We need a palletizing robot arm for food and feed packers who stack cartons and sacks two shifts a day. They run the machines themselves and their own fitters repair them. It has to carry 50 kg, gripper included, at 2,200 mm from the waist axis, and always hold the load level. The tool face should work from floor level up to 1.5 m. It should cover 280° round the base, swing half a turn with full load in under 3 s, and come back to the same spot within 0.5 mm. Their grippers have the ISO 9409-1-100-6-M8 pattern and need two 6 mm air lines plus signals.

It stands on a 900 mm square plinth, flush with the floor, in dust and splashes, so IP54. Supply is three-phase 380 V, with 10.85 kW of motors allowed. Customers shift robots between lines with a fork truck (forks 100 wide, 40 thick), so keep it under 750 kg and let it go back to a taught place. It may stand unplugged for a year and must not lose its position. If somebody drives it into the end of its travel at full speed, a cheap part should suffer, not the arm. Motors and the main cable must be replaceable on site.

We'll build about 300 a year, and I want the build cost near €13,000 without the control cabinet. We're a machine builder: we machine, fit and paint, and buy in the rest. Our largest mill takes pieces up to 1.4 m long, and no single tool or pattern set may cost more than about €10,000.

---

**1. What the load asks of each axis**

The worst case is 50 kg (490 N) at 2,200 mm. A palletizer needs only four driven movements: waist, shoulder, elbow and gripper rotation. The load must stay level, but nobody needs to tilt it.

A fifth motor could hold the wrist level. It would carry 490 × 0.155 = 76 N m from the load, about 110 N m with the wrist's own weight, and add a motor, reducer and cable at the end of the arm. Two passive parallelograms do this with rods and bearings. The cost aim decides for the rods.

**2. Splitting 2,200 mm into pieces that fit the mill**

The shoulder stands 200 forward of the waist axis and 525 above the floor. The lower arm is 900 between axes, the forearm 1,000, and the tool axis is 155 beyond the wrist pivot. With the lower arm 70° forward, reach is 200 + 900 sin 70° + 1,000 + 155 = 2,200 mm.

Both arm castings are about 1,185 long. With the shoulder on the waist axis, the forearm would grow to about 1,385, only 15 mm short of the mill's limit.

**3. Motors and reducers**

I buy cycloidal reducers for all four axes, because 0.5 mm at 2.2 m leaves little room for backlash. Rated torque is motor torque × ratio × 0.8; peak is 2.5 times that.

| Axis | Needed | Rated / peak | Top speed |
|---|---|---|---|
| Waist, 3 kW | 3,330 N m to accelerate | 1,880 / 4,700 | 84°/s |
| Shoulder, 4.5 kW | about 2,500 N m to hold | 2,940 / 7,350 | 70°/s |
| Elbow, 2.6 kW | about 900 N m to hold | 1,160 / 2,900 | 108°/s |
| Flange, 750 W | about 25 N m for a 600 × 400 carton | 154 / 385 | 198°/s |

- Waist: I estimate 680 kg m² at full reach, the motor's rotor included, so a 0.3 s ramp takes 680 × 1.47 / 0.3 = 3,330 N m.
- Shoulder: the level wrist moves with its pivot, so the load counts at 1.85 m: 490 × 1.85 = 907 N m. The estimated weight of the arm adds the rest.
- A balancing spring would relieve the shoulder, but it is one more wearing part, and the drive holds the arm without it.
- The elbow drive sits at the elbow. Its 24 kg costs the shoulder 24 × 9.81 × 0.85 = 200 N m. Driving the elbow from below would save that, but needs another crank and rod strong enough for the whole elbow torque.

**4. Levelling rods and their weak angle**

The rear parallelogram has a short side of 502 mm, square to the lower arm at the middle of its range. At both ends of travel it is 45° off, which still leaves a lever of 355 mm.

The front short side is 240 mm. With the forearm 30° up, its lever falls to 240 × sin 13.3° = 55 mm, so the upper rod carries 110 / 0.055 = 2 kN. I accept this, and preload every pivot's taper roller bearings so that the short lever doesn't magnify play.

**5. Aluminium where it moves, iron where it stands**

Lower arm, forearm and wrist are A356 aluminium. Iron in the same walls would weigh 2.7 times as much and load the shoulder by more than the 440 N m that is left. Base, waist ring and turntable are cast iron: 750 kg allows it, and it is cheap and stiff. The rods, rocker and cranked bracket are ductile iron.

The lower arm is a closed box with 10 mm walls. Its core leaves two windows with a 100 mm bridge between them, because one long window would let the box twist at every waist move. Wear-steel plates spread the carrier screws' load on the aluminium.

**6. A waist with a hole through it**

The motor stands 155 mm off the axis and drives a 27:128 gear pair ahead of a hollow 34.86:1 reducer, 165:1 in all. A tube with a 60 mm bore takes the harness up the middle. A motor on the axis would save the gears but push the cables outside, where they would have to wrap round the base.

**7. What gives way in a crash**

- Waist: a steel block meets one of two S355 tubes. The estimated 730 J flattens a tube by 24 mm, a mean of 730 / 0.024 = 30 kN.
- Shoulder: a steel finger with a 28 × 30 neck bends. It should absorb 620 J against about 610, so the margin is thin, too thin for an estimate. Before release the energy needs a full sum, the arm's sinking weight included, and the neck a size to match.
- Elbow: a bar on the upper rod meets a rubber buffer on the forearm. The two close at a radius of about 235 mm, so peak torque gives 2,900 / 0.235 = 12.3 kN. There is no crushable piece here, and only the controller's limit ends the downward travel. So the elbow misses the aim: both ends of its travel need a stop with a cheap piece that gives way before rod, pins and castings do. Still to be worked out are the energy of a full-speed hit, the force that the upper rod, its rear pin and bearings can stand, and a place for the lower stop.
- Flange: no hard stop. Past the controller's ±360° it would wind up the gripper's hoses and leads, so those must be the cheap part.

**8. A base that can be moved and put back**

The base is 780 mm square, with four M20 anchors on a 640 square. With the arm over a corner, the shoulder's peak torque pulls 7,350 / 0.905 = 8.1 kN on one anchor. A crash on the finger, at up to 53 kN and 0.2 m from the axis, makes it 53 × 0.2 / 0.905 = 11.7 kN. The anchors can't be chosen until the buyer names the plinth's concrete. Fork pockets are 166 wide at the mouth and 97 high; the drum between them and the gussets outside narrow the way, to about 112 at the bottom. Two 12 H7 holes, 520 apart, bring the robot back to its taught place.

**9. Cables, air and grease**

The harness makes a loose turn under the deck, so a long length shares the waist's twist. One 40 mm conduit then runs outside the arm to a box on the forearm, where couplings part the flexing run from the motor leads. The main cable draws out through the connector box with the robot in place. Two air lines and two signal sockets end at the wrist.

An 8.5 Ah cell feeds four encoders at 0.1 mA each: 8.5 / 0.0004 = 21,000 h. At shoulder and elbow a partition keeps the grease in the reducer; a tell-tale plug shows a worn seal.

**Making it at 300 a year**

- Large pieces and links: sand castings, then milled. Patterns should fit the tooling limit; dies for metre-long arms would not. Draft is mostly 1.2° on outer walls and 2° in pockets, and machined faces get 3 mm of stock.
- Aluminium castings: the foundry treats them to T6 so that their threads hold the reducer screws.
- Pins, stub shaft, tool flange, cable tube: turned. Waist gears: turned and hobbed.
- Covers, brackets and warning plates: laser-cut, and bent where needed; the warning plates are painted and printed.
- Gaskets: cut from nitrile sheet. Buffers: moulded rubber.
- Bought: motors, reducers, bearings, seals, connectors, clamps.

**Putting it together**

1. Build ring, waist reducer, large waist gear and turntable as one unit; set it on the base and screw it from below.
2. Fit the cable tube, waist motor, and shoulder partition, reducer and motor.
3. Hoist on the lower arm, then the forearm with its drive already inside.
4. Pin on the finished wrist.
5. Add upper rod, rocker and rear rod, their capped bearings set on the bench.
6. Fit conduit, connector plate and battery; fill with grease, zero the first three axes with a key in the slots, and the flange by its marks.

For service, each motor slides out with its gear. At shoulder and elbow the arm must be held first, because the brake is in the motor. A prop can slip, so the floor holds the arm: with the gripper off, it goes down until the tool flange stands on the floor, and the brake is opened for a moment so that the weight settles. With the lower arm 70° forward, the wrist pivot is then 1,580 mm ahead of the shoulder and 740 ahead of the elbow, so either joint could only drop by pushing the flange into the floor. This holds for one motor at a time. The pose can be forgotten, so a yellow plate above each of these two motors shows it. If a motor is dead, a hoist brings the arm to that pose with the brake released.

**Check against the brief**

- 50 kg at 2,200 mm: met for holding torque, by estimate; heating over two shifts to be tested, and the life of reducers and bearings to be worked out from a stacking cycle.
- Level load: held by the linkage; accuracy at 30° up to be tested.
- Height: met, −90 to about 1,770 mm; at 1.5 m it still reaches about 1.8 m out.
- Waist: met, 320° for 280°.
- Half turn: 180 / 84 + 0.3 = 2.4 s calculated; to be tested loaded.
- Return within 0.5 mm: to be tested.
- Tool pattern, air and signals: met, six M8 on a 100 mm circle, two 6 mm unions and two 8-pole sockets.
- Plinth: met for base and sockets, 810 × 780 on 900 × 900, without cable hoods. With the base centred, 450 − 420 = 30 mm is left for the hoods, which need more; the buyer must say whether they may overhang.
- Mass: met, about 640 kg by my sum of the pieces, under 750.
- Fork truck: forks fit once the anchor bolts are out; balance with the arm folded to be tested.
- Return to a taught place: pin holes provided; to be tested.
- Supply: met, 3 + 4.5 + 2.6 + 0.75 = 10.85 kW. The motors are wound for 400 V, so top speed at 380 V needs a test.
- IP54: gaskets under the covers and lip seals at the joints; to be tested. Unplugged, the base's sockets need covers, which aren't in the model yet.
- A year unplugged: met, about 2.4 years.
- Crash: to be tested at waist and shoulder, where the sums hold only if the drive cuts out on impact. Left on at peak torque, it adds 7,350 × 0.014 / 0.2 = 515 J at the finger, so how fast the controller cuts it has to be settled first. Missed at the elbow: upward, a full-speed hit can overload the upper rod, its rear pin and bearings, which must then be renewed; downward, there is no hard stop at all. The flange has none either, so there the gripper's hoses and leads must give way.
- Site repair: motors and harness come out in place, the shoulder's and elbow's motors with the tool flange standing on the floor; harness life to be tested.
- Mill length: met, 1,185 of 1,400 mm.
- Tooling limit and €13,000: not costed. Passive levelling, sand castings and bought drives serve them, but quotes for patterns and bought parts must come in before release.
- Casting risk: heavy sections in the lower arm's hub, forearm, rocker and upper rod may hold shrinkage; the first castings get cut open.

design.py (build123d, millimetres) builds the pieces and their assembly, and ends with product, the parts list, where each made piece names the folder of its shop programs. Its other words: bodies: what moves as one, the first standing still; joins: how the copies of a body hold; joints: a tree, each at 0 in the pose drawn; loops: pins that close a linkage; couples: gears, screws, belts and cables; cables: drawn only; order: each copy with the way it comes from, and how far; show: about six seconds of the product at work; stands: false if it is held, hung or bolted down; mounted: what a wall, door or bench holds; yearly: how many are made in a year; spec: the ratings, loads, sizes and flows of such a product; drives: what moves each axis; tools: tool points with their payload; tolerances: datums, sizes and fits that matter, by piece. Part 1 of 5:

FILE: design.py
"""Four-axis palletizing robot: 50 kg payload, 2200 mm reach, two levelling parallelograms."""
import math
from functools import cache
from typing import NamedTuple

from build123d import *


# The arm points to -x. Links lie flat in their own frames: x as the robot's, y up, and z along
# their pivots, toward the rods' side. Names that end in _W are distances to that side.

# ---------------------------------------------------------------- skeleton
BASE_TURN = 3  # the waist stands this far from the middle of its range
SHOULDER = (-200, 525)
LOWER_ARM, FOREARM, WRIST_REACH = 900, 1000, 155
FRONT_CRANK, REAR_CRANK = (-175, 165), (455, 212)  # the parallelograms' short sides
ELBOW = (SHOULDER[0], SHOULDER[1] + LOWER_ARM)
WRIST = (ELBOW[0] - FOREARM, ELBOW[1])
HORN = (WRIST[0] + FRONT_CRANK[0], WRIST[1] + FRONT_CRANK[1])
ROCKER_FRONT = (ELBOW[0] + FRONT_CRANK[0], ELBOW[1] + FRONT_CRANK[1])
ROCKER_REAR = (ELBOW[0] + REAR_CRANK[0], ELBOW[1] + REAR_CRANK[1])
KNUCKLE = (SHOULDER[0] + REAR_CRANK[0], SHOULDER[1] + REAR_CRANK[1])

# ---------------------------------------------------------------- shop sizes
DRAFT, POCKET_DRAFT = 1.2, 2
STOCK = 3  # on machined faces of castings
LEAD = 0.8  # lead-in chamfers
SEAL_LEADS, SEAL_LEAD_ANGLE = (1.5, 2), 30  # DIN 3760's cone where a shaft enters a lip seal: on the radius, to 40 across and above
PLAY, TIGHT, SLIDING = 0.04, 0.03, 0.015  # on the diameter: pilots and slip fits, pressed bearing rings, adjusting ones
DRILL_POINT = 140
PITCH = {3: 0.5, 4: 0.7, 5: 0.8, 6: 1, 8: 1.25, 10: 1.5, 12: 1.75, 16: 2}
CLEAR = {3: 3.4, 4: 4.5, 5: 5.5, 6: 6.6, 8: 9, 10: 11, 12: 13.5, 16: 17.5}
HEAD = {3: 5.5, 4: 7, 5: 8.5, 6: 10, 8: 13, 10: 16, 12: 18, 16: 24}
COUNTERBORE = {4: 7.6, 5: 10, 6: 11, 8: 14, 10: 17.5, 12: 20}
CENTRE = ((0, 0),)
ON_FLOOR = (Align.CENTER, Align.CENTER, Align.MIN)
FLIP = Rot(0, 180, 0)


def circle_of(across, count, start=0.0):
    return tuple(polar(across / 2, start + 360 * k / count) for k in range(count))


def polar(radius, angle):
    return radius * math.cos(math.radians(angle)), radius * math.sin(math.radians(angle))


def grid_of(us, vs):
    return tuple((u, v) for u in us for v in vs)


def about(centre, spots):
    return tuple((centre[0] + u, centre[1] + v) for u, v in spots)


def groups_of(radius, count, step):
    """Screws over a reducer's three carrier posts."""
    return tuple(polar(radius, post + step * (k - (count - 1) / 2)) for post in POSTS for k in range(count))


# ---------------------------------------------------------------- drives
POSTS, CRANKS = (30, 150, 270), (90, 210, 330)
RING_PINS = 40
CARRIER_PROUD, CARRIER_PILOT = 7, 5
LIP_GRIP = 0.12  # the share of an output seal's section by which its lip presses on the carrier
MOTOR_PILOT = 3
SLEEVE_GAP = 5  # from a motor's face to its input gear
TEETH_PAST = 9  # an input gear's teeth run on so far into the carrier's bore
# at shoulder and elbow a partition close behind the planet gears keeps the grease in the reducer, and the housing's cored room dry
PARTITION, PARTITION_HUB, PARTITION_GAP, PARTITION_LIP, PARTITION_PLAY = 8, 4, 4, 3.5, 0.2
PARTITION_EDGE, PARTITION_LEDGE = 8, 21  # from its rim to its screws, and to the inner edge of the ledge that it lies on
FACE_GROOVE = (4, 2.3)  # width and depth, for an O-ring with a cord of 3


class Reducer(NamedTuple):
    """A two-stage cycloidal reducer. Its output face is z = 0."""
    name: str
    ratio: float
    kg: float
    flange: float
    body: float
    carrier: float
    bore: float
    nose: float  # output face to the flange
    rim: float  # the flange's thickness
    length: float
    crank_radius: float
    screw: int
    screws: tuple
    output: tuple  # (thread, places) in the carrier
    dowel: tuple = ()  # clocks the carrier on its link
    port: tuple = ()  # the grease's way through the carrier

    seat = property(lambda r: r.nose + r.rim)
    gear = property(lambda r: round(r.length / 9))
    stack = property(lambda r: r.length - r.gear - 2)
    front = property(lambda r: round(0.36 * r.stack))
    back = property(lambda r: round(0.78 * r.stack))
    disc = property(lambda r: (r.back - r.front - 3) / 2)
    gap = property(lambda r: round((r.body - r.carrier) / 5))
    ball = property(lambda r: 1.75 * r.gap)
    rows = property(lambda r: (-r.front + r.ball / 2 + 1.5, -r.back - r.ball / 2 - 1.5))
    pin_circle = property(lambda r: r.carrier / 2 + r.gap)
    seal = property(lambda r: (r.carrier, 2 * r.pin_circle, round(0.08 * r.stack)))
    throw = property(lambda r: round(r.pin_circle / 72, 1))
    journal = property(lambda r: round(r.carrier / 16))
    cam = property(lambda r: round(r.carrier / 10))
    sun = property(lambda r: r.crank_radius / (1 + (r.ratio - 1) / RING_PINS))
    well = property(lambda r: r.length - r.seat + PARTITION_GAP + PARTITION)  # from the case's seat to the partition's
    partition_screws = property(lambda r: circle_of(r.body - 2 * PARTITION_EDGE, 6))
    partition_seal = property(lambda r: (round(r.body - 35, -1), 3))


class Motor(NamedTuple):
    """A servo motor with brake and encoder. Its face is z = 0, its shaft points up, its sockets to +x."""
    name: str
    kg: float
    frame: float
    plate: float
    pilot: float
    bolt_circle: float
    screw: int
    shaft: float
    shaft_length: float
    shaft_screw: int
    key: tuple
    sleeve: float  # the input gear's diameter under the seal
    square: float  # length of the square part of the frame
    length: float
    cap: float
    socket: float

    screws = property(lambda m: circle_of(m.bolt_circle, 4, 45))
    keyway_end = property(lambda m: SLEEVE_GAP + m.key[2] + 3)
    whole = property(lambda m: m.length + m.cap)
    power_at = property(lambda m: (m.frame / 2 - 2, 0, -round(0.57 * m.whole)))
    signal_at = property(lambda m: (0.3 * m.frame if m.cap else m.frame / 2 - 2, 0, -m.whole + 0.45 * m.socket))


WAIST_REDUCER = Reducer("hollow cycloidal reducer, RV-200C class, 34.86:1, 1960 N m", 34.86, 55.6, 347, 300, 260, 80, 39, 33, 125, 88, 12, circle_of(324, 16, 11.25), ((12, groups_of(108, 4, 16)),),
                        dowel=(polar(116, 90),), port=(polar(120, 120),))
SHOULDER_REDUCER = Reducer("cycloidal reducer, RV-320E class, 171:1, 3136 N m", 171, 44.3, 325, 284, 245, 25.5, 74, 33, 137, 66, 12, circle_of(304, 16, 11.25), ((10, groups_of(108, 6, 13)), (12, groups_of(82, 2, 20))),
                           dowel=(polar(105, 330),), port=(polar(100, 90),))
ELBOW_REDUCER = Reducer("cycloidal reducer, RV-125N class, 145:1, 1225 N m", 145, 13.9, 224, 186, 160, 19, 40, 24, 88, 43, 10, circle_of(204, 16, 11.25), ((10, groups_of(66, 4, 18)),),
                        dowel=(polar(64, 90),), port=(polar(68, 330),))
FLANGE_REDUCER = Reducer("cycloidal reducer, RV-20E class, 81:1, 167 N m", 81, 4.7, 145, 105, 86, 16.5, 28, 20, 72, 24, 6, circle_of(123, 12, 15), ((8, groups_of(22, 2, 44)),),
                         dowel=(polar(33, 270),))
WAIST_MOTOR = Motor("AC servo motor 180 frame, 400 V 3 kW 14.3 N m, 24 V brake of 30 N m, absolute encoder", 18, 176, 18, 114.3, 200, 12, 35, 79, 8, (10, 8, 28), 60, 244, 244, 0, 42)
SHOULDER_MOTOR = Motor("AC servo motor 180 frame, 400 V 4.5 kW 21.5 N m, 24 V brake of 30 N m, absolute encoder", 22, 176, 18, 114.3, 200, 12, 35, 79, 8, (10, 8, 45), 50, 92, 246, 38, 42)
ELBOW_MOTOR = Motor("AC servo motor 130 frame, 400 V 2.6 kW 10 N m, 24 V brake of 15 N m, absolute encoder", 10, 130, 12, 110, 145, 8, 22, 55, 8, (6, 6, 32), 35, 200, 200, 0, 34)
FLANGE_MOTOR = Motor("AC servo motor 80 frame, 400 V 750 W 2.4 N m, 24 V brake of 3 N m, absolute encoder", 3, 80, 8, 70, 90, 6, 19, 32, 5, (6, 6, 20), 30, 124, 124, 0, 20)
WAIST_SEAL, SHOULDER_SEAL, ELBOW_SEAL, FLANGE_SEAL = (60, 80, 8), (50, 72, 8), (35, 52, 7), (30, 47, 7)
SEAL_DEPTH = 18  # motor face to the floor of its seal's bore
GREASE_WAY, PORT_SEAL, PORT_RECESS = 6, (9, 2), (13, 1.5)  # an O-ring seals the way where a link meets its carrier
PLUG_RECESS = 20  # round the grease plugs in the hub and in the wrist's nose
DOWEL, DOWEL_LENGTH = 10, 30
DOWEL_SLOT = (DOWEL + 2, DOWEL + PLAY)  # length, and width within 0.02, for a dowel beside a pilot
FLANGE_DOWEL_LENGTH, FLANGE_DOWEL_IN = 20, 12  # the flange's dowel, and how deep it sits in the carrier
MODULE, PINION_TEETH, WHEEL_TEETH, BACKLASH = 2, 27, 128, 0.08
WAIST_MOTOR_AT = (MODULE * (PINION_TEETH + WHEEL_TEETH) / 2, 0)


# ---------------------------------------------------------------- pivots
class Taper(NamedTuple):
    name: str
    bore: float
    outside: float
    width: float
    cup: float
    race: float  # the cup's smallest radius
    grams: tuple


ROD_BEARING = Taper("taper roller bearing 32006, 30 x 55 x 17", 30, 55, 17, 13, 22, (56, 114))
HUB_BEARING = Taper("taper roller bearing 32008, 40 x 68 x 19", 40, 68, 19, 14.5, 28.2, (90, 180))
ROD_SEAL, HUB_SEAL = (40, 55, 7), (50, 68, 8)
EYE, EYE_LENGTH, EYE_GAP = 76, 58, 2
BEARING_IN = 9  # an eye's face to its bearing
BEARING_SEAT = BEARING_IN + ROD_BEARING.width
EYE_COLLAR, EYE_COLLAR_LENGTH = 70, 8  # the step at the end of a pin's eye
PIN_GRIP, PIN_SCREW, RETAINER = 40, 8, 7
SHIM = (8, 14, 0.5)
SLEEVE_LENGTH, SLEEVE_BORE, SLEEVE_SOCKET = 41, 25, 13
CAP, CAP_SCREWS, CAP_JACKS = 6, circle_of(65, 4), circle_of(65, 2, 45)
BUFFER, BUFFER_SCREWS, BUFFER_FLOOR, BUFFER_BUSH = (44, 30, 18), grid_of((-12, 12), (0,)), 4, 5  # 10 of stroke above the screws' heads
# the waist's buffers are steel tubes that a crash flattens: 730 J, for full load, reach and speed with the rotor, take 24 of the 33 bore at up to 55 kN
WAIST_BUFFER, WAIST_BUFFER_WALL, WAIST_BUFFER_LENGTH = 45, 6, 26
CONDUIT, CLAMP, CLAMP_SCREWS = 40, (86, 32, 32), grid_of((-32, 32), (0,))
CLAMP_CORNER, CLAMP_CAP_CORNER = 4, 18
PLATE, COVER, GASKET, GASKET_FITTED = 5, 3, 2, 1.6
COUPLING, CLIP_WIDTH, CLIP_WALL, CLIP_LEG = (22, 64), 15, 2.5, 8  # the harness's couplings and clips
BASE_CLIP, CHAMBER_CLIP, WRIST_CLIP = 26, 19, 16  # their liners squeeze bundles of 27.5, 21 and 18
CLIP_SPACER = (6.3, 12, 20)  # it stands the wrist's clip off the cheek
ZERO_KEY, ZERO_SLOT_DEPTH, ZERO_SLOT_IN = 8, 12, 9  # an axis is at zero when a straight key lies in the slots on both sides of its joint
WARNING, WARNING_SCREWS, WARNING_RISE = (70, 26, 2), grid_of((-29, 29), (0,)), (122, 87)  # plates above the shoulder's and the elbow's motor: size, screws, heights over the axes


# ---------------------------------------------------------------- machined features
class Cut(NamedTuple):
    """A milled face, recess or bore that opens toward `way`, `depth` below `level`.
    Spots are the piece's other two coordinates. Size is a diameter, or length and width."""
    name: str
    way: str
    level: float
    spots: tuple
    size: object
    depth: float = 0
    fit: bool = False  # H7, with a lead-in
    over: float = STOCK + 2  # how far metal may stand above the level
    corner: float = 11
    radial: bool = False


class Holes(NamedTuple):
    """Drilled holes. Tapped ones have a pitch; `sink` is the depth of a counterbore."""
    name: str
    way: str
    level: float
    spots: tuple
    d: float
    depth: float
    pitch: float = 0
    blind: bool = False
    counterbore: float = 0
    sink: float = 0
    reamed: bool = False
    further: float = 0  # the core hole runs on so far past the thread
    frame: Location = Location()
    point: float = DRILL_POINT

    core = property(lambda h: round(h.d - h.pitch + 0.001, 1) if h.pitch else round(h.d - 0.2, 1) if h.reamed else h.d)
    run_out = property(lambda h: 0 if h.blind or h.further else 2 * h.pitch + 0.5)
    drilled = property(lambda h: h.depth + (h.further or h.blind * (3 * h.pitch + 2 * h.reamed)))


class Sectors(NamedTuple):
    """A milled seat over each of a carrier's posts. The cutter's centre swings `half` degrees each way."""
    name: str
    level: float
    centre: tuple
    inner: float
    outer: float
    half: float
    depth: float
    way: str = "+Z"
    radial: bool = True
    corner: float = 10

    middle = property(lambda s: (s.inner + s.outer) / 2)
    spots = property(lambda s: tuple(polar(s.middle, post) for post in POSTS))
    frame = property(lambda s: Pos(*s.centre))


class DowelSlot(NamedTuple):
    """A slot with a lead-in, along a radius of the pilot at `centre`. The pilot centres the mate, and the slot's flanks clock it by its dowel."""
    way: str
    level: float
    centre: tuple
    spots: tuple
    name: str = "dowel slot"
    size: tuple = DOWEL_SLOT
    depth: float = DOWEL_LENGTH / 2 + 1
    radial: bool = True

    frame = property(lambda s: Pos(*s.centre))


def sector(s, gap=0):
    """One seat's outline about its middle, less a gap all round."""
    with BuildSketch() as outline:
        with BuildLine():
            near, far = [CenterArc((-s.middle, 0), radius, -s.half, 2 * s.half, mode=Mode.PRIVATE) for radius in (s.inner + s.corner, s.outer - s.corner)]
            add([near, far])
            Line(near @ 0, far @ 0)
            Line(near @ 1, far @ 1)
        make_face()
    return grown(outline.sketch, s.corner - gap)


def tapped(name, way, level, spots, thread, depth, blind=True, **more):
    return Holes(name, way, level, spots, thread, depth, PITCH[thread], blind, **more)


def cleared(name, way, level, spots, thread, depth, sink=0):
    return Holes(name, way, level, spots, CLEAR[thread], depth, counterbore=COUNTERBORE[thread] if sink else 0, sink=sink)


def grease_ports(way, level, spots, wall, **more):
    """M10 x 1, through a wall."""
    return Holes("grease ports", way, level, spots, 10, min(wall, 14), 1, further=max(wall - 14, 0), **more)


def barrel_ports(frame, across, bore, w, angles):
    """Grease ports through a housing's barrel, between the reducer's case and the partition."""
    return [grease_ports("+X", across / 2 - 1, ((0, w),), (across - bore) / 2, frame=frame * Rot(0, 0, angle)) for angle in angles]


def grease_way(way, level, spots, depth):
    """From a carrier's seat to its port, with the recess for the O-ring."""
    return Holes("grease way", way, level, spots, GREASE_WAY, depth, blind=True, counterbore=PORT_RECESS[0], sink=PORT_RECESS[1])


def dowelled(way, level, spots, depth=DOWEL_LENGTH / 2 + 1):
    return Holes("dowel holes", way, level, spots, DOWEL, depth, blind=True, reamed=True)


def zero_slot(way, level, centre, floor, length=14, depth=ZERO_SLOT_DEPTH):
    """Behind a joint's axis, from the radius `floor` outward."""
    return Cut("zero slot", way, level, about(centre, ((floor + length / 2, 0),)), (length, ZERO_KEY), depth, corner=3.2)


def places(feature, sunk=0.0):
    """Where each spot of a feature lies in its piece, with z pointing out of the metal."""
    axis, sign = "XYZ".index(feature.way[1]), 1 if feature.way[0] == "+" else -1
    found = []
    for u, v in feature.spots:
        origin, out = [u, v], [0, 0]
        origin.insert(axis, feature.level - sign * sunk)
        out.insert(axis, sign)
        along = (u, v, 0) if getattr(feature, "radial", False) else (0, 1, 0) if axis == 0 else (1, 0, 0)
        found.append(getattr(feature, "frame", Location()) * Plane(tuple(origin), along, tuple(out)).location)
    return found


def heads(piece_at, holes):
    """Where the screws of these holes bear."""
    return [piece_at * place for place in places(holes, holes.sink)]


def revolved(profile, rounds=()):
    """A body about z from (radius, z) corners; rounds: (corner's number, radius)."""
    with BuildPart() as body:
        with BuildSketch(Plane.XZ) as section:
            with BuildLine():
                Polyline(*profile, close=True)
            make_face()
            for corner, radius in rounds:
                fillet(section.vertices().sort_by_distance((*profile[corner], 0))[0], radius)
        revolve(axis=Axis.Z)
    return body.part


def ring(bore, outside, z0, z1):
    return revolved([(bore / 2, z0), (outside / 2, z0), (outside / 2, z1), (bore / 2, z1)])


def face_groove(seal, z):
    width, depth = FACE_GROOVE
    return ring(sum(seal) - width, sum(seal) + width, z, z + depth)


def hollow_of(f):
    """The metal that one spot of a feature takes away."""
    if isinstance(f, Holes):
        r, core = f.d / 2, f.core / 2
        wall = [(f.counterbore / 2, STOCK), (f.counterbore / 2, -f.sink), (r, -f.sink)] if f.sink else [(r, STOCK)]
        below = [(core, -f.depth), (core, -f.drilled)] if f.drilled > f.depth else []
        point = f.blind * core / math.tan(math.radians(f.point / 2))
        return revolved([(0, STOCK), *wall, (r, -f.depth), *below, (0, -f.drilled - point)])
    if isinstance(f, Sectors):
        with BuildPart() as seat:
            extrude(sector(f), f.depth, both=True)
        return seat.part
    if isinstance(f, DowelSlot):
        with BuildPart() as slot:
            with BuildSketch(Plane.XY.offset(-LEAD)):
                SlotOverall(*[size + 2 * LEAD for size in f.size])
            extrude(amount=LEAD + STOCK)
            chamfer(slot.edges().group_by(Axis.Z)[0], LEAD)
            extrude(slot.faces().sort_by(Axis.Z)[0], f.depth - LEAD)
        return slot.part
    if isinstance(f.size, tuple):
        with BuildPart() as pocket:
            with BuildSketch(Plane.XY.offset(-f.depth)):
                RectangleRounded(*f.size, f.corner)
            extrude(amount=f.depth + f.over)
        return pocket.part
    r = f.size / 2
    mouth = [(r + LEAD, f.over), (r + LEAD, 0), (r, -LEAD)] if f.fit else [(r, f.over)]
    return revolved([(0, f.over), *mouth, (r, -f.depth), (0, -f.depth)])


def machine(*features):
    """Cuts features from the part that is being built."""
    for feature in features:
        hollow = hollow_of(feature)
        add([hollow.moved(place) for place in places(feature)], mode=Mode.SUBTRACT)


# ---------------------------------------------------------------- cast forms
def tapered(outline, z0, z1, draft=DRAFT, edge=0):
    """An outline at z0, drawn to z1 with draft; the edge there is rounded."""
    face = Face(outline.faces()[0].outer_wire())
    with BuildPart() as body:
        extrude(face, abs(z1 - z0), taper=draft)
        if edge:
            fillet(body.faces().sort_by(Axis.Z)[-1].edges(), edge)
    return (body.part if z1 > z0 else body.part.mirror(Plane.XY)).moved(Pos(0, 0, z0))


def drafted(outline, z0, parting, z1, edge=0):
    """An outline at the parting, drawn both ways."""
    with BuildPart() as body:
        add([tapered(outline, parting, z, edge=edge) for z in (z0, z1)])
    return body.part


def blend(boss, radius=3):
    """Adds a boss to the part that is being built, with a fillet at its root."""
    add(boss)
    fillet(edges(Select.NEW), radius)


def window(outline, parting, half):
    """A cast opening, narrowest at the parting."""
    with BuildPart() as body:
        add([tapered(outline, parting + side * half, parting, POCKET_DRAFT) for side in (1, -1)])
    return body.part


def lean(height, draft=DRAFT):
    return abs(height) * math.tan(math.radians(draft))


def barrel(at, across, z0, parting, z1, hole=0, edges=(0, 0)):
    """A round boss with draft from the parting, and its cast hole."""
    r, h = across / 2, hole / 2
    inside = [(h + lean(z1 - parting, POCKET_DRAFT), z1), (h, parting), (h + lean(z0 - parting, POCKET_DRAFT), z0)] if hole else [(0, z1), (0, z0)]
    rounds = [(corner, radius) for corner, radius in zip((0, 2), edges) if radius]
    return revolved([(r - lean(z0 - parting), z0), (r, parting), (r - lean(z1 - parting), z1), *inside], rounds).moved(Pos(*at))


def dish(at, across, mouth, floor, root=4):
    """A round cast recess."""
    r = across / 2
    return revolved([(0, mouth), (r, mouth), (r - lean(mouth - floor, POCKET_DRAFT), floor), (0, floor)], [(2, root)]).moved(Pos(*at))


def pad(at, size, corner):
    with BuildSketch() as outline:
        with Locations(at):
            RectangleRounded(*size, corner)
    return outline.sketch


def figure(corners):
    """A polygon from (x, y) or (x, y, radius) corners."""
    with BuildSketch() as outline:
        with BuildLine():
            Polyline(*[c[:2] for c in corners], close=True)
        make_face()
        for x, y, radius in (c for c in corners if len(c) == 3):
            fillet(outline.vertices().sort_by_distance((x, y, 0))[0], radius)
    return outline.sketch.faces()[0]


def band(line, width):
    """A strip with round ends along a centre line."""
    return Face(line.offset_2d(width / 2))


def grown(outline, by):
    return Face(outline.faces()[0].outer_wire().offset_2d(by))


def side(at, w=0.0):
    """The frame of a link whose pivot is at (x, z)."""
    return Pos(at[0], -w, at[1]) * Rot(90, 0, 0)


UPRIGHT = side((0, 0))


def bearing_eye(name, at, w0, w1, across=EYE, bearing=ROD_BEARING, seats=(BEARING_SEAT, BEARING_SEAT)):
    """Both faces of an eye, and two bearing seats with a shoulder between them."""
    half = (w1 - w0 - sum(seats)) / 2 + 1
    return [cut for way, w, seat, inward in (("-Z", w0, seats[0], 1), ("+Z", w1, seats[1], -1)) for cut in (
        Cut(f"{name} face", way, w, (at,), across + 6),
        Cut(f"{name} bearing seat", way, w, (at,), bearing.outside - TIGHT, seat, fit=True),
        Cut(f"{name} shoulder", way, w + inward * seat, (at,), bearing.outside - 5, half))]


def pin_eye(name, at, w0, w1):
    """The seat of a pivot pin, and the recess for its retainer."""
    return [Cut(f"{name} face", "+Z", w1, (at,), EYE + 6),
            Cut(f"{name} pin seat", "+Z", w1, (at,), ROD_BEARING.bore, PIN_GRIP + 2, fit=True),
            Cut(f"{name} retainer recess", "-Z", w0, (at,), 42, w1 - w0 - PIN_GRIP)]


def cap_threads(at, w):
    return tapped("cap screws", "+Z", w, about(at, CAP_SCREWS), 4, 10)


# ---------------------------------------------------------------- base
BASE, BASE_CORNER, FOOT, FOOT_Z, PLATE_Z = 780, 84, 168, 18, 37
DRUM, DRUM_Z, COLLAR, COLLAR_Z = 426, 171, 392, 238
DECK_UNDER, DECK_Z = 116, 140
WAIST_OUT_Z = DECK_Z - CARRIER_PILOT
FORK_LENGTH, FORK_Z, FORK_SIDES, FORK_ROOF, FORK_ROOT = 220, 152, (196, 362), 134, 12
BOX_X, BOX_WIDTH, BOX_Z = 384, 232, 168
BOX_OPENING, BOX_MIDDLE = (196, 92), 104
TUNNEL, TUNNEL_Z, BOX_SILL = (170, 74), 77, 24  # a hand reaches through it from the box to lay the harness under the deck
WAIST_RANGE, WAIST_STOP_RADIUS, STOP_BLOCK = 160, 226, (50, 30, 46)
# a wedge behind the collar carries the two buffers, square to the block a degree beyond each end of the range
POST_X, POST_ANGLE, POST_SETBACK, WAIST_BUFFER_Z = (192, 275), 179 - WAIST_RANGE, STOP_BLOCK[1] / 2 + WAIST_BUFFER, 224
WAIST_BUFFERS = [Rot(0, 0, way * POST_ANGLE) * Pos(WAIST_STOP_RADIUS, -way * POST_SETBACK, WAIST_BUFFER_Z) * Rot((DRAFT - 90) * way, 0, 0) for way in (1, -1)]
WAIST_ZERO_RADIUS = 242
ANCHORS = grid_of((-320, 320), (-320, 320))  # M20 floor anchors
TUBE, TUBE_BORE, TUBE_FLANGE, TUBE_SCREWS = 70, 60, 104, circle_of(88, 4, 45)
FLOOR_OPENING, FLOOR_COVER, FLOOR_SCREWS = DRUM - 26, 444, circle_of(424, 12, 15)
PLATE_SCREWS = grid_of((-106, -30, 43, 106), (-55, 55)) + grid_of((-106, 106), (0,))
LOOP_RADIUS, LOOP_Z = 146, 32  # the harness's slack turn on the floor cover
DRAIN_AT, DRAIN_ANGLE, DRAIN_Z, DRAIN_MOUTH = polar(120, 15), 45, 125.5, 211  # it leaves the drum beside a gusset
BASE_FEET = Cut("feet", "-Z", 0, circle_of((BASE - FOOT) * math.sqrt(2), 4, 45), (FOOT + 12, FOOT + 12))
BASE_TUBE_FACE = Cut("tube flange face", "-Z", DECK_UNDER + 2, CENTRE, TUBE_FLANGE + 4)
BASE_CARRIER_HOLES = cleared("carrier screws", "-Z", DECK_UNDER, WAIST_REDUCER.output[0][1], 12, DECK_Z - DECK_UNDER, 2)
BASE_TUBE_THREADS = tapped("tube screws", "-Z", BASE_TUBE_FACE.level, TUBE_SCREWS, 6, 10)
BASE_EARTH_FACE = Cut("earth face", "-Z", DECK_UNDER + 2, ((146, -62),), 40)
BASE_EARTH_THREAD = tapped("earth screw", "-Z", BASE_EARTH_FACE.level, BASE_EARTH_FACE.spots, 5, 10)
BASE_FLOOR_THREADS = tapped("floor cover screws", "-Z", FOOT_Z, FLOOR_SCREWS, 5, 10)
BASE_DRAIN_WAY = grease_way("+Z", WAIST_OUT_Z, (DRAIN_AT,), WAIST_OUT_Z - DRAIN_Z)._replace(frame=Rot(0, 0, DRAIN_ANGLE))
BASE_DRAIN = grease_ports("+X", DRAIN_MOUTH, ((DRAIN_AT[1], DRAIN_Z),), 99, blind=True, frame=Rot(0, 0, DRAIN_ANGLE), point=118)
BASE_SEAT = [Cut("deck under the reducer", "+Z", DECK_Z, CENTRE, WAIST_REDUCER.body + 10),
             Cut("carrier seat", "+Z", DECK_Z, CENTRE, WAIST_REDUCER.carrier, CARRIER_PILOT, fit=True),
             Cut("tube bore", "+Z", WAIST_OUT_Z, CENTRE, TUBE + 2, WAIST_OUT_Z - DECK_UNDER + 2, fit=True),
             DowelSlot("+Z", WAIST_OUT_Z, (0, 0), WAIST_REDUCER.dowel), BASE_DRAIN_WAY,
             zero_slot("+Z", COLLAR_Z, (0, 0), WAIST_ZERO_RADIUS, 24)]
BASE_PLATE_FACE = Cut("connector plate face", "+X", BOX_X, ((0, BOX_MIDDLE + 10),), (BOX_WIDTH + 30, 150))
BASE_ANCHORS = Holes("anchor holes", "+Z", PLATE_Z, ANCHORS, 24, PLATE_Z, counterbore=44, sink=2)
BASE_PIN_HOLES = Holes("locating pin holes", "-Z", 0, grid_of((-260, 260), (330,)), 12, 20, blind=True, reamed=True)  # a lifted robot goes back where it was taught
BASE_PLATE_THREADS = tapped("connector plate screws", "+X", BOX_X, about((0, BOX_MIDDLE), PLATE_SCREWS), 5, 14)
BASE_BUFFER_THREADS = [tapped("buffer screw", "+Z", 0, CENTRE, 5, 12, frame=at) for at in WAIST_BUFFERS]


def base_cable_room():
    """The connector box's inside, and its way under the deck"""
    with BuildPart() as room:
        with BuildSketch(Plane.YZ.offset(DRUM / 2 + 4)):
            add(pad((0, BOX_MIDDLE), BOX_OPENING, 8))
        extrude(amount=BASE / 2 - DRUM / 2 + 10)
        with BuildSketch(Plane.YZ.offset(BOX_X - BOX_SILL)):
            add(pad((0, TUNNEL_Z), TUNNEL, 8))
        extrude(amount=-200)
    return room.part


def base_hollows():
    """The room under the deck, and a recess between each two feet"""
    recess = tapered(pad((298, 0), (140, 400), 20), FOOT_Z, FOOT_Z + 8, 20, 3)
    return [dish((0, 0), FLOOR_OPENING, FOOT_Z, DECK_UNDER, 8), *[recess.moved(Rot(0, 0, angle)) for angle in (0, 90, 180, 270)]]


@cache
def base_casting():
    drum, collar = DRUM / 2, COLLAR / 2
    with BuildPart() as base:
        # fork pockets: an arch on each side of the drum
        with BuildSketch(Plane.YZ):
            foot, top = BASE / 2 - 1, BASE / 2 - 1 - lean(FORK_Z - PLATE_Z)
            add(figure([(-foot, PLATE_Z), (foot, PLATE_Z), (top, FORK_Z, 14), (-top, FORK_Z, 14)]))
            for way in (1, -1):
                add(pad((way * sum(FORK_SIDES) / 2, (PLATE_Z + FORK_ROOF) / 2), (FORK_SIDES[1] - FORK_SIDES[0], FORK_ROOF - PLATE_Z), 7), mode=Mode.SUBTRACT)
        extrude(amount=FORK_LENGTH / 2, both=True)
        with PolarLocations(0, 2):
            add(fork_root())
        # connector box, with the waist's stop on its roof
        add(tapered(pad((290, 0), (280, BOX_WIDTH), 12), PLATE_Z, BOX_Z, edge=8))
        split(bisect_by=Plane.YZ.offset(BOX_X + STOCK), keep=Keep.BOTTOM)
        add(tapered(pad((250, 0), (160, 120), 8), BOX_Z, 180, edge=2))
        add(tapered(pad((250, 0), (150, 94), 8), 180, 202, edge=4))
        slant = math.radians(POST_ANGLE)
        flank = [(x, (x * math.sin(slant) - POST_SETBACK + lean(WAIST_BUFFER_Z - BOX_Z)) / math.cos(slant), r) for x, r in zip(POST_X, (2, 4))]
        add(tapered(figure([*((x, -y, r) for x, y, r in flank), *reversed(flank)]), BOX_Z, COLLAR_Z))
        # plate and feet
        add(tapered(pad((0, 0), (BASE, BASE), BASE_CORNER), FOOT_Z, PLATE_Z))
        far, near = BASE / 2, BASE / 2 - FOOT
        with PolarLocations(0, 4):
            add(tapered(figure([(near, near, 20), (far, near), (far, far, BASE_CORNER), (near, far)]), FOOT_Z, -STOCK))
        # a gusset toward each foot
        with PolarLocations(0, 4, 45):
            add(base_gusset())
        # drum, collar and the deck inside them
        add(revolved([(0, FOOT_Z), (drum + 14, FOOT_Z), (drum + 14, PLATE_Z), (drum + 1, PLATE_Z), (drum - 2, DRUM_Z), (collar, DRUM_Z), (collar - 1.5, COLLAR_Z), (0, COLLAR_Z)], [(3, 12), (4, 7), (5, 4), (6, 2)]))
        add(dish((0, 0), COLLAR - 28, COLLAR_Z, DECK_Z + STOCK, 8), mode=Mode.SUBTRACT)
        add([*base_hollows(), base_cable_room()], mode=Mode.SUBTRACT)
    return base.part


def fork_root():
    """The blends from both ends of a fork pocket's outer wall into the plate."""
    with BuildPart() as root:
        with BuildSketch(Plane.XZ.offset(FORK_SIDES[1])):
            with Locations((0, PLATE_Z + FORK_ROOT / 2)):
                Rectangle(FORK_LENGTH + 2 * FORK_ROOT, FORK_ROOT)
            with Locations(*grid_of((-FORK_LENGTH / 2 - FORK_ROOT, FORK_LENGTH / 2 + FORK_ROOT), (PLATE_Z + FORK_ROOT,))):
                Circle(FORK_ROOT, mode=Mode.SUBTRACT)
        extrude(amount=BASE / 2 - 1.5 - FORK_SIDES[1])
    return root.part


def base_gusset():
    """A rib with a rounded back that sweeps from the drum down to the plate."""
    with BuildPart() as gusset:
        with BuildSketch(Plane.XZ):
            with BuildLine():
                Polyline((208, 140), (200, 140), (200, PLATE_Z - 14), (336, PLATE_Z - 14), (336, PLATE_Z - 1))
                RadiusArc((336, PLATE_Z - 1), (208, 140), 165)
            make_face()
        extrude(amount=20, both=True)
        add(tapered(pad((270, 0), (190, 33), 12), PLATE_Z - 14, 150, 2), mode=Mode.INTERSECT)
        fillet(gusset.edges().filter_by(GeomType.ELLIPSE), 8)
        split(bisect_by=Plane.XY.offset(PLATE_Z - 2))
    return gusset.part


def make_base():
    with BuildPart() as base:
        add(base_casting())
        machine(BASE_FEET, BASE_TUBE_FACE, BASE_CARRIER_HOLES, BASE_TUBE_THREADS, BASE_EARTH_FACE, BASE_EARTH_THREAD, BASE_FLOOR_THREADS, BASE_PIN_HOLES)
        machine(*BASE_SEAT, BASE_PLATE_FACE, BASE_ANCHORS)
        machine(BASE_PLATE_THREADS, BASE_DRAIN, *BASE_BUFFER_THREADS)
    return base.part


# ---------------------------------------------------------------- waist ring
RING, RING_UNDER, RING_Z, NOTCH_Z = 500, 242, 275, 257
RING_NECK_Z, RING_PILOT, RING_FLOOR = WAIST_OUT_Z + WAIST_REDUCER.seat, 390, 257
RING_COUNT = 20
RING_SCREWS = circle_of(428, RING_COUNT)
RING_DOWEL = (polar(214, 63),)
STOP_SCREWS = (RING_SCREWS[RING_COUNT // 2], (-237, 0))  # the block fills a notch, whose walls take its shear; its inner screw runs on into the turntable
RING_SEAL = (400, 3)  # the O-ring's bore and cord
RING_TOP = [Cut("top face", "+Z", RING_Z, CENTRE, RING + 6),
            Cut("turntable pilot", "+Z", RING_Z, CENTRE, RING_PILOT, 8, fit=True),
            dowelled("+Z", RING_Z, RING_DOWEL), zero_slot("+Z", RING_Z, (0, 0), WAIST_ZERO_RADIUS, depth=RING_Z - NOTCH_Z + 0.5)]
RING_HOLES = cleared("turntable screws", "-Z", NOTCH_Z, RING_SCREWS, 12, RING_Z - NOTCH_Z)
RING_NECK = [Cut("reducer face", "-Z", RING_NECK_Z, CENTRE, 358),
             Cut("reducer pilot", "-Z", RING_NECK_Z, CENTRE, WAIST_REDUCER.body, RING_FLOOR - RING_NECK_Z + 1, fit=True),
             tapped("reducer screws", "-Z", RING_NECK_Z, WAIST_REDUCER.screws, 12, 24)]
RING_RIM = [Cut("screw notches", "-Z", RING_UNDER, circle_of(462, RING_COUNT), (62, STOP_BLOCK[1] + 0.2), NOTCH_Z - RING_UNDER, radial=True),
            RING_HOLES,
            tapped("stop block screw", "-Z", NOTCH_Z, STOP_SCREWS[1:], 12, RING_Z - NOTCH_Z, blind=False)]


@cache
def waist_ring_casting():
    top, neck, bore, pilot = RING_Z + STOCK, RING_NECK_Z - STOCK, WAIST_REDUCER.body / 2 - STOCK, RING_PILOT / 2 - STOCK
    return revolved([(bore, neck), (175, neck), (176, RING_UNDER), (RING / 2, RING_UNDER), (RING / 2 - lean(top - RING_UNDER), top), (pilot, top),
                     (pilot - 1, RING_FLOOR), (bore - 1, RING_FLOOR), (bore - 1.6, RING_UNDER)], [(2, 3), (6, 4)])


def make_waist_ring():
    with BuildPart() as waist_ring:
        add(waist_ring_casting())
        machine(*RING_TOP)
        add(face_groove(RING_SEAL, RING_Z - FACE_GROOVE[1]), mode=Mode.SUBTRACT)
        machine(*RING_NECK, *RING_RIM)
    return waist_ring.part


# ---------------------------------------------------------------- turntable
TABLE, TABLE_UNDER, TABLE_Z, TABLE_RIM = 508, 296, 314, 462
HOUSING, HOUSING_W, HOUSING_BACK_W, NECK_X = 354, 85, -96, -238
SHOULDER_OUT_W, SHOULDER_MOTOR_W = 165, -100
SHOULDER_SEAT_W = SHOULDER_OUT_W - SHOULDER_REDUCER.seat
SHOULDER_ZERO_RADIUS = HOUSING / 2 - ZERO_SLOT_IN
WAIST_MOTOR_Z, PEDESTAL_W = 392, 92
CHAMBER_AT, CHAMBER, CHAMBER_WALL_W = (0, 367), (96, 68), 70  # the room where the harness divides
FITTING_W = 83
CHAMBER_BRACKET_SCREWS = grid_of((38,), (372, 386))
LIFTING_LUG_AT, LIFTING_LUG, LIFTING_LUG_W = (-180, 720), [(-40, -40), (40, -40), (15, 22, 5), (-15, 22, 5)], -20
LID_SCREWS = grid_of((-56, 56), (-28, 28))
FOOT_AT, FOOT_W = (0, 283), 275  # the cranked bracket's seat
FOOT_SEAT = (0, 280), (150, 64)
FOOT_WEB = (0, 293), (146, 28)  # ties the seat to the rim, as the elbow's stop bears on it through the rods
FOOT_SCREWS, FOOT_DOWELS = about(FOOT_AT, grid_of((-22, 22), (-15, 15))), about(FOOT_AT, grid_of((-52, 52), (0,)))
FOOT_DOWEL_SLIP, FOOT_DOWEL_POSITION = DOWEL + 0.03, 0.02  # both dowels bear the stop's load, so the bracket slides onto them by round holes at close positions
# the waist wheel and its gear stand on the reducer's own bearing, and a second one in the table steadies them
WHEEL_BEARING, GEAR_BEARING, END_FLOAT, TUBE_SEAL = (85, 110, 13), (80, 100, 10), 0.3, (70, 90, 10)
PINION_WAY = 68
STOP_RADIUS, STOP_W, LUG_FACE = 200, 37, 13
# the two lugs on the housing: y points out of the face that carries the buffer
SHOULDER_LUGS = [side(SHOULDER, STOP_W) * FLIP, side(SHOULDER, STOP_W) * Rot(0, 0, 50)]
SHOULDER_BUFFERS = [lug * Pos(STOP_RADIUS, LUG_FACE) * Rot(-90, 0, 90) for lug in SHOULDER_LUGS]
TABLE_RIM_FACE = Cut("rim face", "-Z", RING_Z, CENTRE, TABLE_RIM + 6, over=STOCK + 8)
TABLE_SPIGOT, TABLE_PILOT = 6, RING_PILOT - PLAY
TABLE_BOTTOM = [Cut("bearing face", "-Z", TABLE_UNDER, CENTRE, 136),
                Cut("wheel bearing seat", "-Z", TABLE_UNDER, CENTRE, WHEEL_BEARING[1] + 0.02, WHEEL_BEARING[2] + END_FLOAT, fit=True),  # the table slides down over the bearing
                Cut("inner ring relief", "-Z", TABLE_UNDER + 13, CENTRE, 102, 2),
                Cut("tube seal seat", "-Z", TABLE_UNDER + 15, CENTRE, TUBE_SEAL[1], 11, fit=True),
                Cut("tube way", "-Z", TABLE_UNDER + 26, CENTRE, TUBE + 6, 14),
                Cut("pinion way", "-Z", RING_Z - TABLE_SPIGOT, (WAIST_MOTOR_AT,), PINION_WAY, 55),
                Cut("rim scallops", "-Z", RING_Z, tuple(polar(236, a) for a in (135, 153, 207, 225)), 26, 19),
                tapped("ring screws", "-Z", RING_Z, RING_SCREWS, 12, 21),
                DowelSlot("-Z", RING_Z, (0, 0), RING_DOWEL)]
TABLE_TOP = [Cut("waist motor face", "+Z", WAIST_MOTOR_Z, about(WAIST_MOTOR_AT, ((8, 0),)), (194, 220)),
             Cut("waist motor pilot", "+Z", WAIST_MOTOR_Z, (WAIST_MOTOR_AT,), WAIST_MOTOR.pilot, 6, fit=True),
             Cut("waist seal seat", "+Z", WAIST_MOTOR_Z - 6, (WAIST_MOTOR_AT,), WAIST_SEAL[1], SEAL_DEPTH - 6, fit=True),
             tapped("waist motor screws", "+Z", WAIST_MOTOR_Z, about(WAIST_MOTOR_AT, WAIST_MOTOR.screws), 12, 20)]
TABLE_NEAR = [Cut("bracket seat", "-Y", -FOOT_W, (FOOT_AT,), (170, 90)),
              Cut("reducer recess", "-Y", -HOUSING_W, (SHOULDER,), SHOULDER_REDUCER.flange + 2, HOUSING_W - SHOULDER_SEAT_W),
              Cut("reducer pilot", "-Y", -SHOULDER_SEAT_W, (SHOULDER,), SHOULDER_REDUCER.body, SHOULDER_REDUCER.well, fit=True),
              Cut("conduit fitting face", "-Y", -HOUSING_W, (CHAMBER_AT,), 62, HOUSING_W - FITTING_W),
              Cut("conduit fitting hole", "-Y", -FITTING_W, (CHAMBER_AT,), CONDUIT + 0.5, HOUSING_W - CHAMBER_WALL_W + 1),
              tapped("reducer screws", "-Y", -SHOULDER_SEAT_W, about(SHOULDER, SHOULDER_REDUCER.screws), 12, 24),
              tapped("bracket screws", "-Y", -FOOT_W, FOOT_SCREWS, 12, 22),
              dowelled("-Y", -FOOT_W, FOOT_DOWELS, 12), zero_slot("-Y", -HOUSING_W, SHOULDER, SHOULDER_ZERO_RADIUS)]
SHOULDER_PORTS = barrel_ports(side(SHOULDER), HOUSING, SHOULDER_REDUCER.body, 35, (0, 67.5))
SHOULDER_TELLTALE = grease_ports("+Y", -HOUSING_BACK_W, about(SHOULDER, ((0, -140),)), 14)  # in the dry room: grease here means a worn seal
TABLE_FAR = [Cut("shoulder motor face", "+Y", -SHOULDER_MOTOR_W, (SHOULDER,), (196, 196)),
             Cut("lid face", "+Y", -SHOULDER_MOTOR_W, (CHAMBER_AT,), (140, 96)),
             Cut("shoulder motor pilot", "+Y", -SHOULDER_MOTOR_W, (SHOULDER,), SHOULDER_MOTOR.pilot, 6, fit=True),
             tapped("shoulder motor screws", "+Y", -SHOULDER_MOTOR_W, about(SHOULDER, SHOULDER_MOTOR.screws), 12, 20),
             tapped("lid screws", "+Y", -SHOULDER_MOTOR_W, about(CHAMBER_AT, LID_SCREWS), 5, 14),
             SHOULDER_TELLTALE,
             tapped("warning plate screws", "+Y", -HOUSING_BACK_W, about((SHOULDER[0], SHOULDER[1] + WARNING_RISE[0]), WARNING_SCREWS), 3, 7)]
# grease goes in under the waist motor's seal and leaves by the base's drain; the two ports in front show its level
WAIST_PORTS = grease_ports("-X", -228, grid_of((-36, 36), (285,)), 50)
WAIST_INLET = grease_ports("+Y", PEDESTAL_W, ((WAIST_MOTOR_AT[0], WAIST_MOTOR_Z - SEAL_DEPTH - 6),), PEDESTAL_W - PINION_WAY / 2 + 1)
TABLE_PARTITION_THREADS = tapped("partition screws", "-Y", SHOULDER_REDUCER.well - SHOULDER_SEAT_W, about(SHOULDER, SHOULDER_REDUCER.partition_screws), 5, 14)
CHAMBER_THREADS = tapped("clip bracket screws", "-Y", -HOUSING_W, CHAMBER_BRACKET_SCREWS, 5, HOUSING_W - CHAMBER_WALL_W, blind=False)
LIFTING_HOLE = Holes("lifting hole", "+Y", -LIFTING_LUG_W, (LIFTING_LUG_AT,), 16, -LIFTING_LUG_W)
TABLE_BUFFER_THREADS = [tapped("buffer screws", "+Z", 0, BUFFER_SCREWS, 5, 12, frame=at) for at in SHOULDER_BUFFERS]


def shoulder_room():
    """The shoulder housing's inside, with the ledge for the partition"""
    mouth, pilot = SHOULDER_REDUCER.flange / 2 - STOCK, SHOULDER_REDUCER.body / 2 - STOCK
    ledge, ledge_w = SHOULDER_REDUCER.body / 2 - PARTITION_LEDGE, SHOULDER_SEAT_W - SHOULDER_REDUCER.well + STOCK
    return revolved([(0, -135), (40, -135), (42, -68), (114, -68), (126, -82), (162, -82), (162, -10), (ledge, -2), (ledge, ledge_w), (pilot, ledge_w), (pilot, SHOULDER_SEAT_W + STOCK),
                     (mouth, SHOULDER_SEAT_W + STOCK), (mouth, HOUSING_W), (mouth - 2, HOUSING_W + 35), (0, HOUSING_W + 35)], [(5, 8), (6, 8), (7, 3)]).moved(side(SHOULDER))


def pinion_room():
    """The inside of the waist motor's pedestal"""
    with BuildPart() as room:
        with Locations((WAIST_MOTOR_AT[0], 0, 322)):
            Box(156, 156, 40, align=ON_FLOOR)
        fillet(room.edges(), 10)
        with Locations((136, 0, TABLE_UNDER - 20)):
            Box(98, 80, 50, align=ON_FLOOR)
        with Locations((*WAIST_MOTOR_AT, 350)):
            Cylinder(PINION_WAY / 2, 80, align=ON_FLOOR)
    return room.part

@cache
def turntable_body():
    r = HOUSING / 2
    # the neck's front runs from the table to its tangent on the housing
    dx, dz = NECK_X - SHOULDER[0], TABLE_UNDER + 6 - SHOULDER[1]
    tangent = about(SHOULDER, (polar(r, math.degrees(math.atan2(dz, dx) - math.acos(r / math.hypot(dx, dz)))),))[0]
    roof = CHAMBER_AT[1] + 49
    saddle = (SHOULDER[0] + math.sqrt(r * r - (SHOULDER[1] - roof) ** 2), roof)
    with BuildSketch() as housing:
        with BuildLine():
            Polyline(tangent, (NECK_X, TABLE_UNDER + 6), (65, TABLE_UNDER + 6), (65, roof), saddle)
            ThreePointArc(saddle, (SHOULDER[0], SHOULDER[1] + r), tangent)
        make_face()
        fillet([v for v in housing.vertices() if abs(v.Y - roof) < 0.01], 10)
    with BuildPart() as table:
        # the table, crowned for draft, with its nose and the ledge for the bracket's seat
        with BuildSketch(Plane.XY.offset(TABLE_UNDER)):
            Circle(TABLE / 2)
            add(pad((-194, 0), (138, 224), 16))
            add(pad((0, -230), (152, 2 * (FOOT_W + STOCK - 230)), 2))
        extrude(amount=30)
        with BuildSketch(Plane.YZ):
            add(figure([(-300, TABLE_UNDER), (300, TABLE_UNDER), (300, TABLE_Z - 2), (0, TABLE_Z - 2 + lean(300)), (-300, TABLE_Z - 2)]))
        extrude(amount=300, both=True, mode=Mode.INTERSECT)
        fillet([e for e in table.edges() if e.bounding_box().min.Z > TABLE_UNDER + 1 and e.center().X < -100], 6)
        fillet([e for e in table.edges().group_by(Axis.Z)[0] if e.center().X < -100], 5)
        add(tapered(pad(*FOOT_SEAT, 6), FOOT_W - 18, FOOT_W + STOCK).moved(UPRIGHT))
        add(tapered(pad(*FOOT_WEB, 6), RING_PILOT / 2, FOOT_W).moved(UPRIGHT))
        # rim with its spigot, and the boss of the wheel's bearing
        pilot, low = RING_PILOT / 2, RING_Z - TABLE_SPIGOT - STOCK
        add(revolved([(pilot - 8, low), (pilot + STOCK, low), (pilot + STOCK, RING_Z - STOCK), (TABLE_RIM / 2, RING_Z - STOCK), (TABLE_RIM / 2, TABLE_UNDER), (pilot - 8, TABLE_UNDER)]))
        add(ring(0, 130, TABLE_UNDER - STOCK, TABLE_UNDER))
        # shoulder housing on its neck, cable chamber and motor pedestal
        add(tapered(housing.sketch, 0, HOUSING_W, edge=3).moved(UPRIGHT))
        add(tapered(housing.sketch, 0, HOUSING_BACK_W, edge=5).moved(UPRIGHT))
        add(drafted(figure([(55, TABLE_UNDER + 4), (236, TABLE_UNDER + 4), (248, 324, 10), (248, WAIST_MOTOR_Z + STOCK + 2), (55, WAIST_MOTOR_Z + STOCK + 2)]), -PEDESTAL_W, 0, PEDESTAL_W).moved(UPRIGHT))
        add(tapered(pad(SHOULDER, (184, 184), 16), HOUSING_BACK_W, SHOULDER_MOTOR_W - STOCK).moved(UPRIGHT))
        add(tapered(pad(CHAMBER_AT, (125, 90), 8), HOUSING_BACK_W + 6, SHOULDER_MOTOR_W - STOCK).moved(UPRIGHT))
        neck_foot = [e for e in table.edges() if TABLE_Z < e.bounding_box().min.Z and e.bounding_box().max.Z < TABLE_Z + 6]
        fillet([e for e in neck_foot if -TABLE / 2 - 1 < e.center().X < 0 and 1 < abs(e.center().Y) < 2 - HOUSING_BACK_W], 2)
        # stop lugs
        lug = figure([(160, LUG_FACE + 0.5), (220, LUG_FACE + 0.5, 2), (220, -6, 4), (160, -56)])
        for at, way in zip(SHOULDER_LUGS, (-1, 1)):
            blend(tapered(lug, -way * STOP_W, way * 25).moved(at))
        # the lifting lug on the crown, behind the stop finger's path
        add(tapered(figure(LIFTING_LUG), 0, LIFTING_LUG_W, edge=2).moved(side(LIFTING_LUG_AT)))
        # pockets between the neck's ribs
        for x, length in ((-203, 38), (-146, 46), (-86, 44)):
            for face, floor in ((HOUSING_W, 10), (HOUSING_BACK_W, -14)):
                add(tapered(pad((x, 337), (length, 30), 6), face, floor, POCKET_DRAFT, 3).moved(UPRIGHT), mode=Mode.SUBTRACT)
    return table.part


def chamber_room():
    with BuildPart() as room:
        with BuildSketch(Plane.XZ.offset(CHAMBER_WALL_W)):
            add(pad(CHAMBER_AT, CHAMBER, 8))
        extrude(amount=SHOULDER_MOTOR_W - STOCK - CHAMBER_WALL_W)
        add(ring(0, TUBE - 2, TABLE_UNDER - 20, CHAMBER_AT[1]))
    return room.part


@cache
def turntable_casting():
    with BuildPart() as table:
        add(turntable_body())
        add([shoulder_room(), pinion_room(), chamber_room()], mode=Mode.SUBTRACT)
    return table.part


def make_turntable():
    pilot, low = TABLE_PILOT / 2, RING_Z - TABLE_SPIGOT
    with BuildPart() as table:
        add(turntable_casting())
        # the rim's face and its spigot
        add(revolved([(0, low - 5), (TABLE_RIM / 2 + 3, low - 5), (TABLE_RIM / 2 + 3, RING_Z), (pilot, RING_Z), (pilot, low + LEAD), (pilot - LEAD, low), (0, low)]), mode=Mode.SUBTRACT)
        machine(*TABLE_BOTTOM, *TABLE_TOP)
        machine(*TABLE_NEAR, *TABLE_FAR)
        machine(WAIST_PORTS, WAIST_INLET, *SHOULDER_PORTS, TABLE_PARTITION_THREADS, CHAMBER_THREADS, LIFTING_HOLE, *TABLE_BUFFER_THREADS)
    return table.part


# ---------------------------------------------------------------- lower arm
ARM_TOP = (0, LOWER_ARM)
ARM_INNER_W, ARM_PARTING_W, ARM_BEVEL = 104, 160, 19
ARM_WALL, HUB_WEB = 10, 14
# height above the shoulder, front, back, inner face, outer face
ARM_ROWS = [(0, -160, 162, 104, 256), (100, -135, 166, 104, 255), (200, -102, 168, 104, 252), (300, -79, 166, 104, 246), (400, -64, 161, 104, 238),
            (500, -57, 155, 104, 230), (600, -60, 148, 104, 221), (700, -76, 139, 101, 212), (800, -100, 127, 95, 204), (900, -112, 112, 92, 201)]
HUB, HUB_INNER_W, HUB_W, HUB_RECESS, HUB_FLOOR_W = 334, 93, 260, 300, 212
HEAD_BARREL, HEAD_INNER_W, HEAD_W, HEAD_RECESS, HEAD_FLOOR_W = 234, 84, 205, 196, 161
ELBOW_OUT_W, STUB_W = 122, 200
ELBOW_BARREL = 254  # the forearm's
ELBOW_ZERO_RADIUS, ZERO_RIB = ELBOW_BARREL / 2 - ZERO_SLOT_IN, (2 * ZERO_SLOT_IN, 22)  # ribs bring the arm's zero slots out to the housings'
STUB_FLANGE, STUB_PILOT, STUB_SCREWS = 96, 40, circle_of(76, 6)
ARM_PADS = [((66, 283), (144, 38), 252), ((42, 665), (144, 38), 221)]  # middle, size, face
ARM_PAD_SCREWS, HUB_BRACKET_SCREWS = grid_of((-40, 40), (0,)), grid_of((-13, 13), (0,))
ARM_WINDOW_AT, ARM_WINDOW, ARM_COVER, ARM_COVER_W = (45, 460), (60, 360), (100, 400), 99
ARM_BRIDGE = 100  # it parts the window into two with round ends, and keeps the girder closed against the waist's twist
ARM_COVER_SCREWS = grid_of((-40, 40), range(-180, 181, 72))
# A steel finger meets the shoulder's buffers. In a crash its neck bends, at 36 to 53 kN, and takes 620 J in 14 of travel; then it is renewed
FINGER, FINGER_FOOT, FINGER_NECK, FINGER_HEAD = (120, 130, 30), 30, (28, 55), 40
FINGER_SEAT_W, FINGER_SCREWS, FINGER_POCKET = 142, grid_of((-42, 42), (0,)), (FINGER[0] + 1, 54)
FINGER_BACKING = (-24, 196), (214, 96), FINGER_SEAT_W + 32  # inside the girder: middle, size, face
ARM_FINGER_SEAT = [Cut("finger pocket", "-Z", ARM_INNER_W, ((0, STOP_RADIUS),), FINGER_POCKET, FINGER_SEAT_W - ARM_INNER_W),
                   tapped("finger screws", "-Z", FINGER_SEAT_W, about((0, STOP_RADIUS), FINGER_SCREWS), 16, FINGER_BACKING[2] - FINGER_SEAT_W, blind=False)]
ARM_SHOULDER_SEAT = Cut("shoulder carrier seat", "-Z", SHOULDER_OUT_W - CARRIER_PILOT, CENTRE, SHOULDER_REDUCER.carrier, CARRIER_PILOT, fit=True)
ARM_ELBOW_SEAT = Cut("elbow carrier seat", "-Z", ELBOW_OUT_W - CARRIER_PILOT, (ARM_TOP,), ELBOW_REDUCER.carrier, CARRIER_PILOT, fit=True)
# the reducers' cases turn 2 from these faces
ARM_CLEARINGS = [Cut("hub rim", "-Z", HUB_INNER_W, CENTRE, HOUSING + 4), Cut("floor round the shoulder carrier", "-Z", ARM_SHOULDER_SEAT.level, CENTRE, SHOULDER_REDUCER.body + 8),
                 Cut("head rim", "-Z", HEAD_INNER_W, (ARM_TOP,), ELBOW_BARREL + 4), Cut("floor round the elbow carrier", "-Z", ARM_ELBOW_SEAT.level, (ARM_TOP,), ELBOW_REDUCER.body + 8)]
ARM_DOWELS = [DowelSlot("-Z", SHOULDER_OUT_W, (0, 0), SHOULDER_REDUCER.dowel), DowelSlot("-Z", ELBOW_OUT_W, ARM_TOP, ELBOW_REDUCER.dowel)]
ARM_GREASE_WAYS = [grease_way("-Z", SHOULDER_OUT_W, SHOULDER_REDUCER.port, 10), grease_way("-Z", ELBOW_OUT_W, about(ARM_TOP, ELBOW_REDUCER.port), 10)]
ARM_PORTS = [grease_ports("+Z", floor, way.spots, floor - way.level - 8, blind=True, counterbore=PLUG_RECESS, sink=sink)
             for floor, way, sink in zip((HUB_FLOOR_W, HEAD_FLOOR_W), ARM_GREASE_WAYS, (2, 0))]
ARM_ZERO_SLOTS = [zero_slot("-Z", HUB_INNER_W, (0, 0), SHOULDER_ZERO_RADIUS), zero_slot("-Z", HEAD_INNER_W, ARM_TOP, ELBOW_ZERO_RADIUS)]
ARM_COVER_SEAT = [Cut("cover face", "-Z", ARM_COVER_W, (ARM_WINDOW_AT,), (ARM_COVER[0] + 8, ARM_COVER[1] + 8)),
                  tapped("cover screws", "-Z", ARM_COVER_W, about(ARM_WINDOW_AT, ARM_COVER_SCREWS), 5, 16, blind=False)]
# the carrier screws bear on hard steel plates, which spread their preload on the aluminium
PRESSURE_PLATE, PRESSURE_SKIM = 6, 0.5  # their seats and the heads' faces are milled and masked, so that no paint lies in the screws' grip
HUB_SECTORS = Sectors("pressure plate seats", HUB_FLOOR_W, (0, 0), 66, 124, 35, 6)
HEAD_SECTORS = Sectors("pressure plate seats", HEAD_FLOOR_W, ARM_TOP, 54.5, 82, 30, 3)
ARM_HUB_HOLES = [cleared("shoulder carrier screws", "+Z", HUB_FLOOR_W - HUB_SECTORS.depth, spots, thread, HUB_FLOOR_W - HUB_SECTORS.depth - SHOULDER_OUT_W) for thread, spots in SHOULDER_REDUCER.output]
ARM_HUB = [Cut("hub floor", "+Z", HUB_FLOOR_W, CENTRE, HUB_RECESS - 24), HUB_SECTORS, *ARM_HUB_HOLES, tapped("bracket screws", "+Z", HUB_FLOOR_W, HUB_BRACKET_SCREWS, 6, HUB_WEB, blind=False)]
# the upper pad is spare, so its holes are blind
ARM_PAD_SEATS = [f for (at, size, w), spare in zip(ARM_PADS, (False, True)) for f in (
    Cut("bracket pad", "+Z", w, (at,), (size[0] + 8, size[1] + 8)), tapped("bracket screws", "+Z", w, about(at, ARM_PAD_SCREWS), 6, 9 if spare else 18, blind=spare))]
ARM_HEAD_HOLES = cleared("elbow carrier screws", "+Z", HEAD_FLOOR_W - HEAD_SECTORS.depth, about(ARM_TOP, ELBOW_REDUCER.output[0][1]), 10, HEAD_FLOOR_W - HEAD_SECTORS.depth - ELBOW_OUT_W)
ARM_HEAD = [Cut("stub shaft face", "+Z", STUB_W, (ARM_TOP,), STUB_FLANGE + 12), Cut("stub shaft pilot", "+Z", STUB_W, (ARM_TOP,), STUB_PILOT, 10, fit=True),
            tapped("stub shaft screws", "+Z", STUB_W, about(ARM_TOP, STUB_SCREWS), 8, 20), HEAD_SECTORS, ARM_HEAD_HOLES]
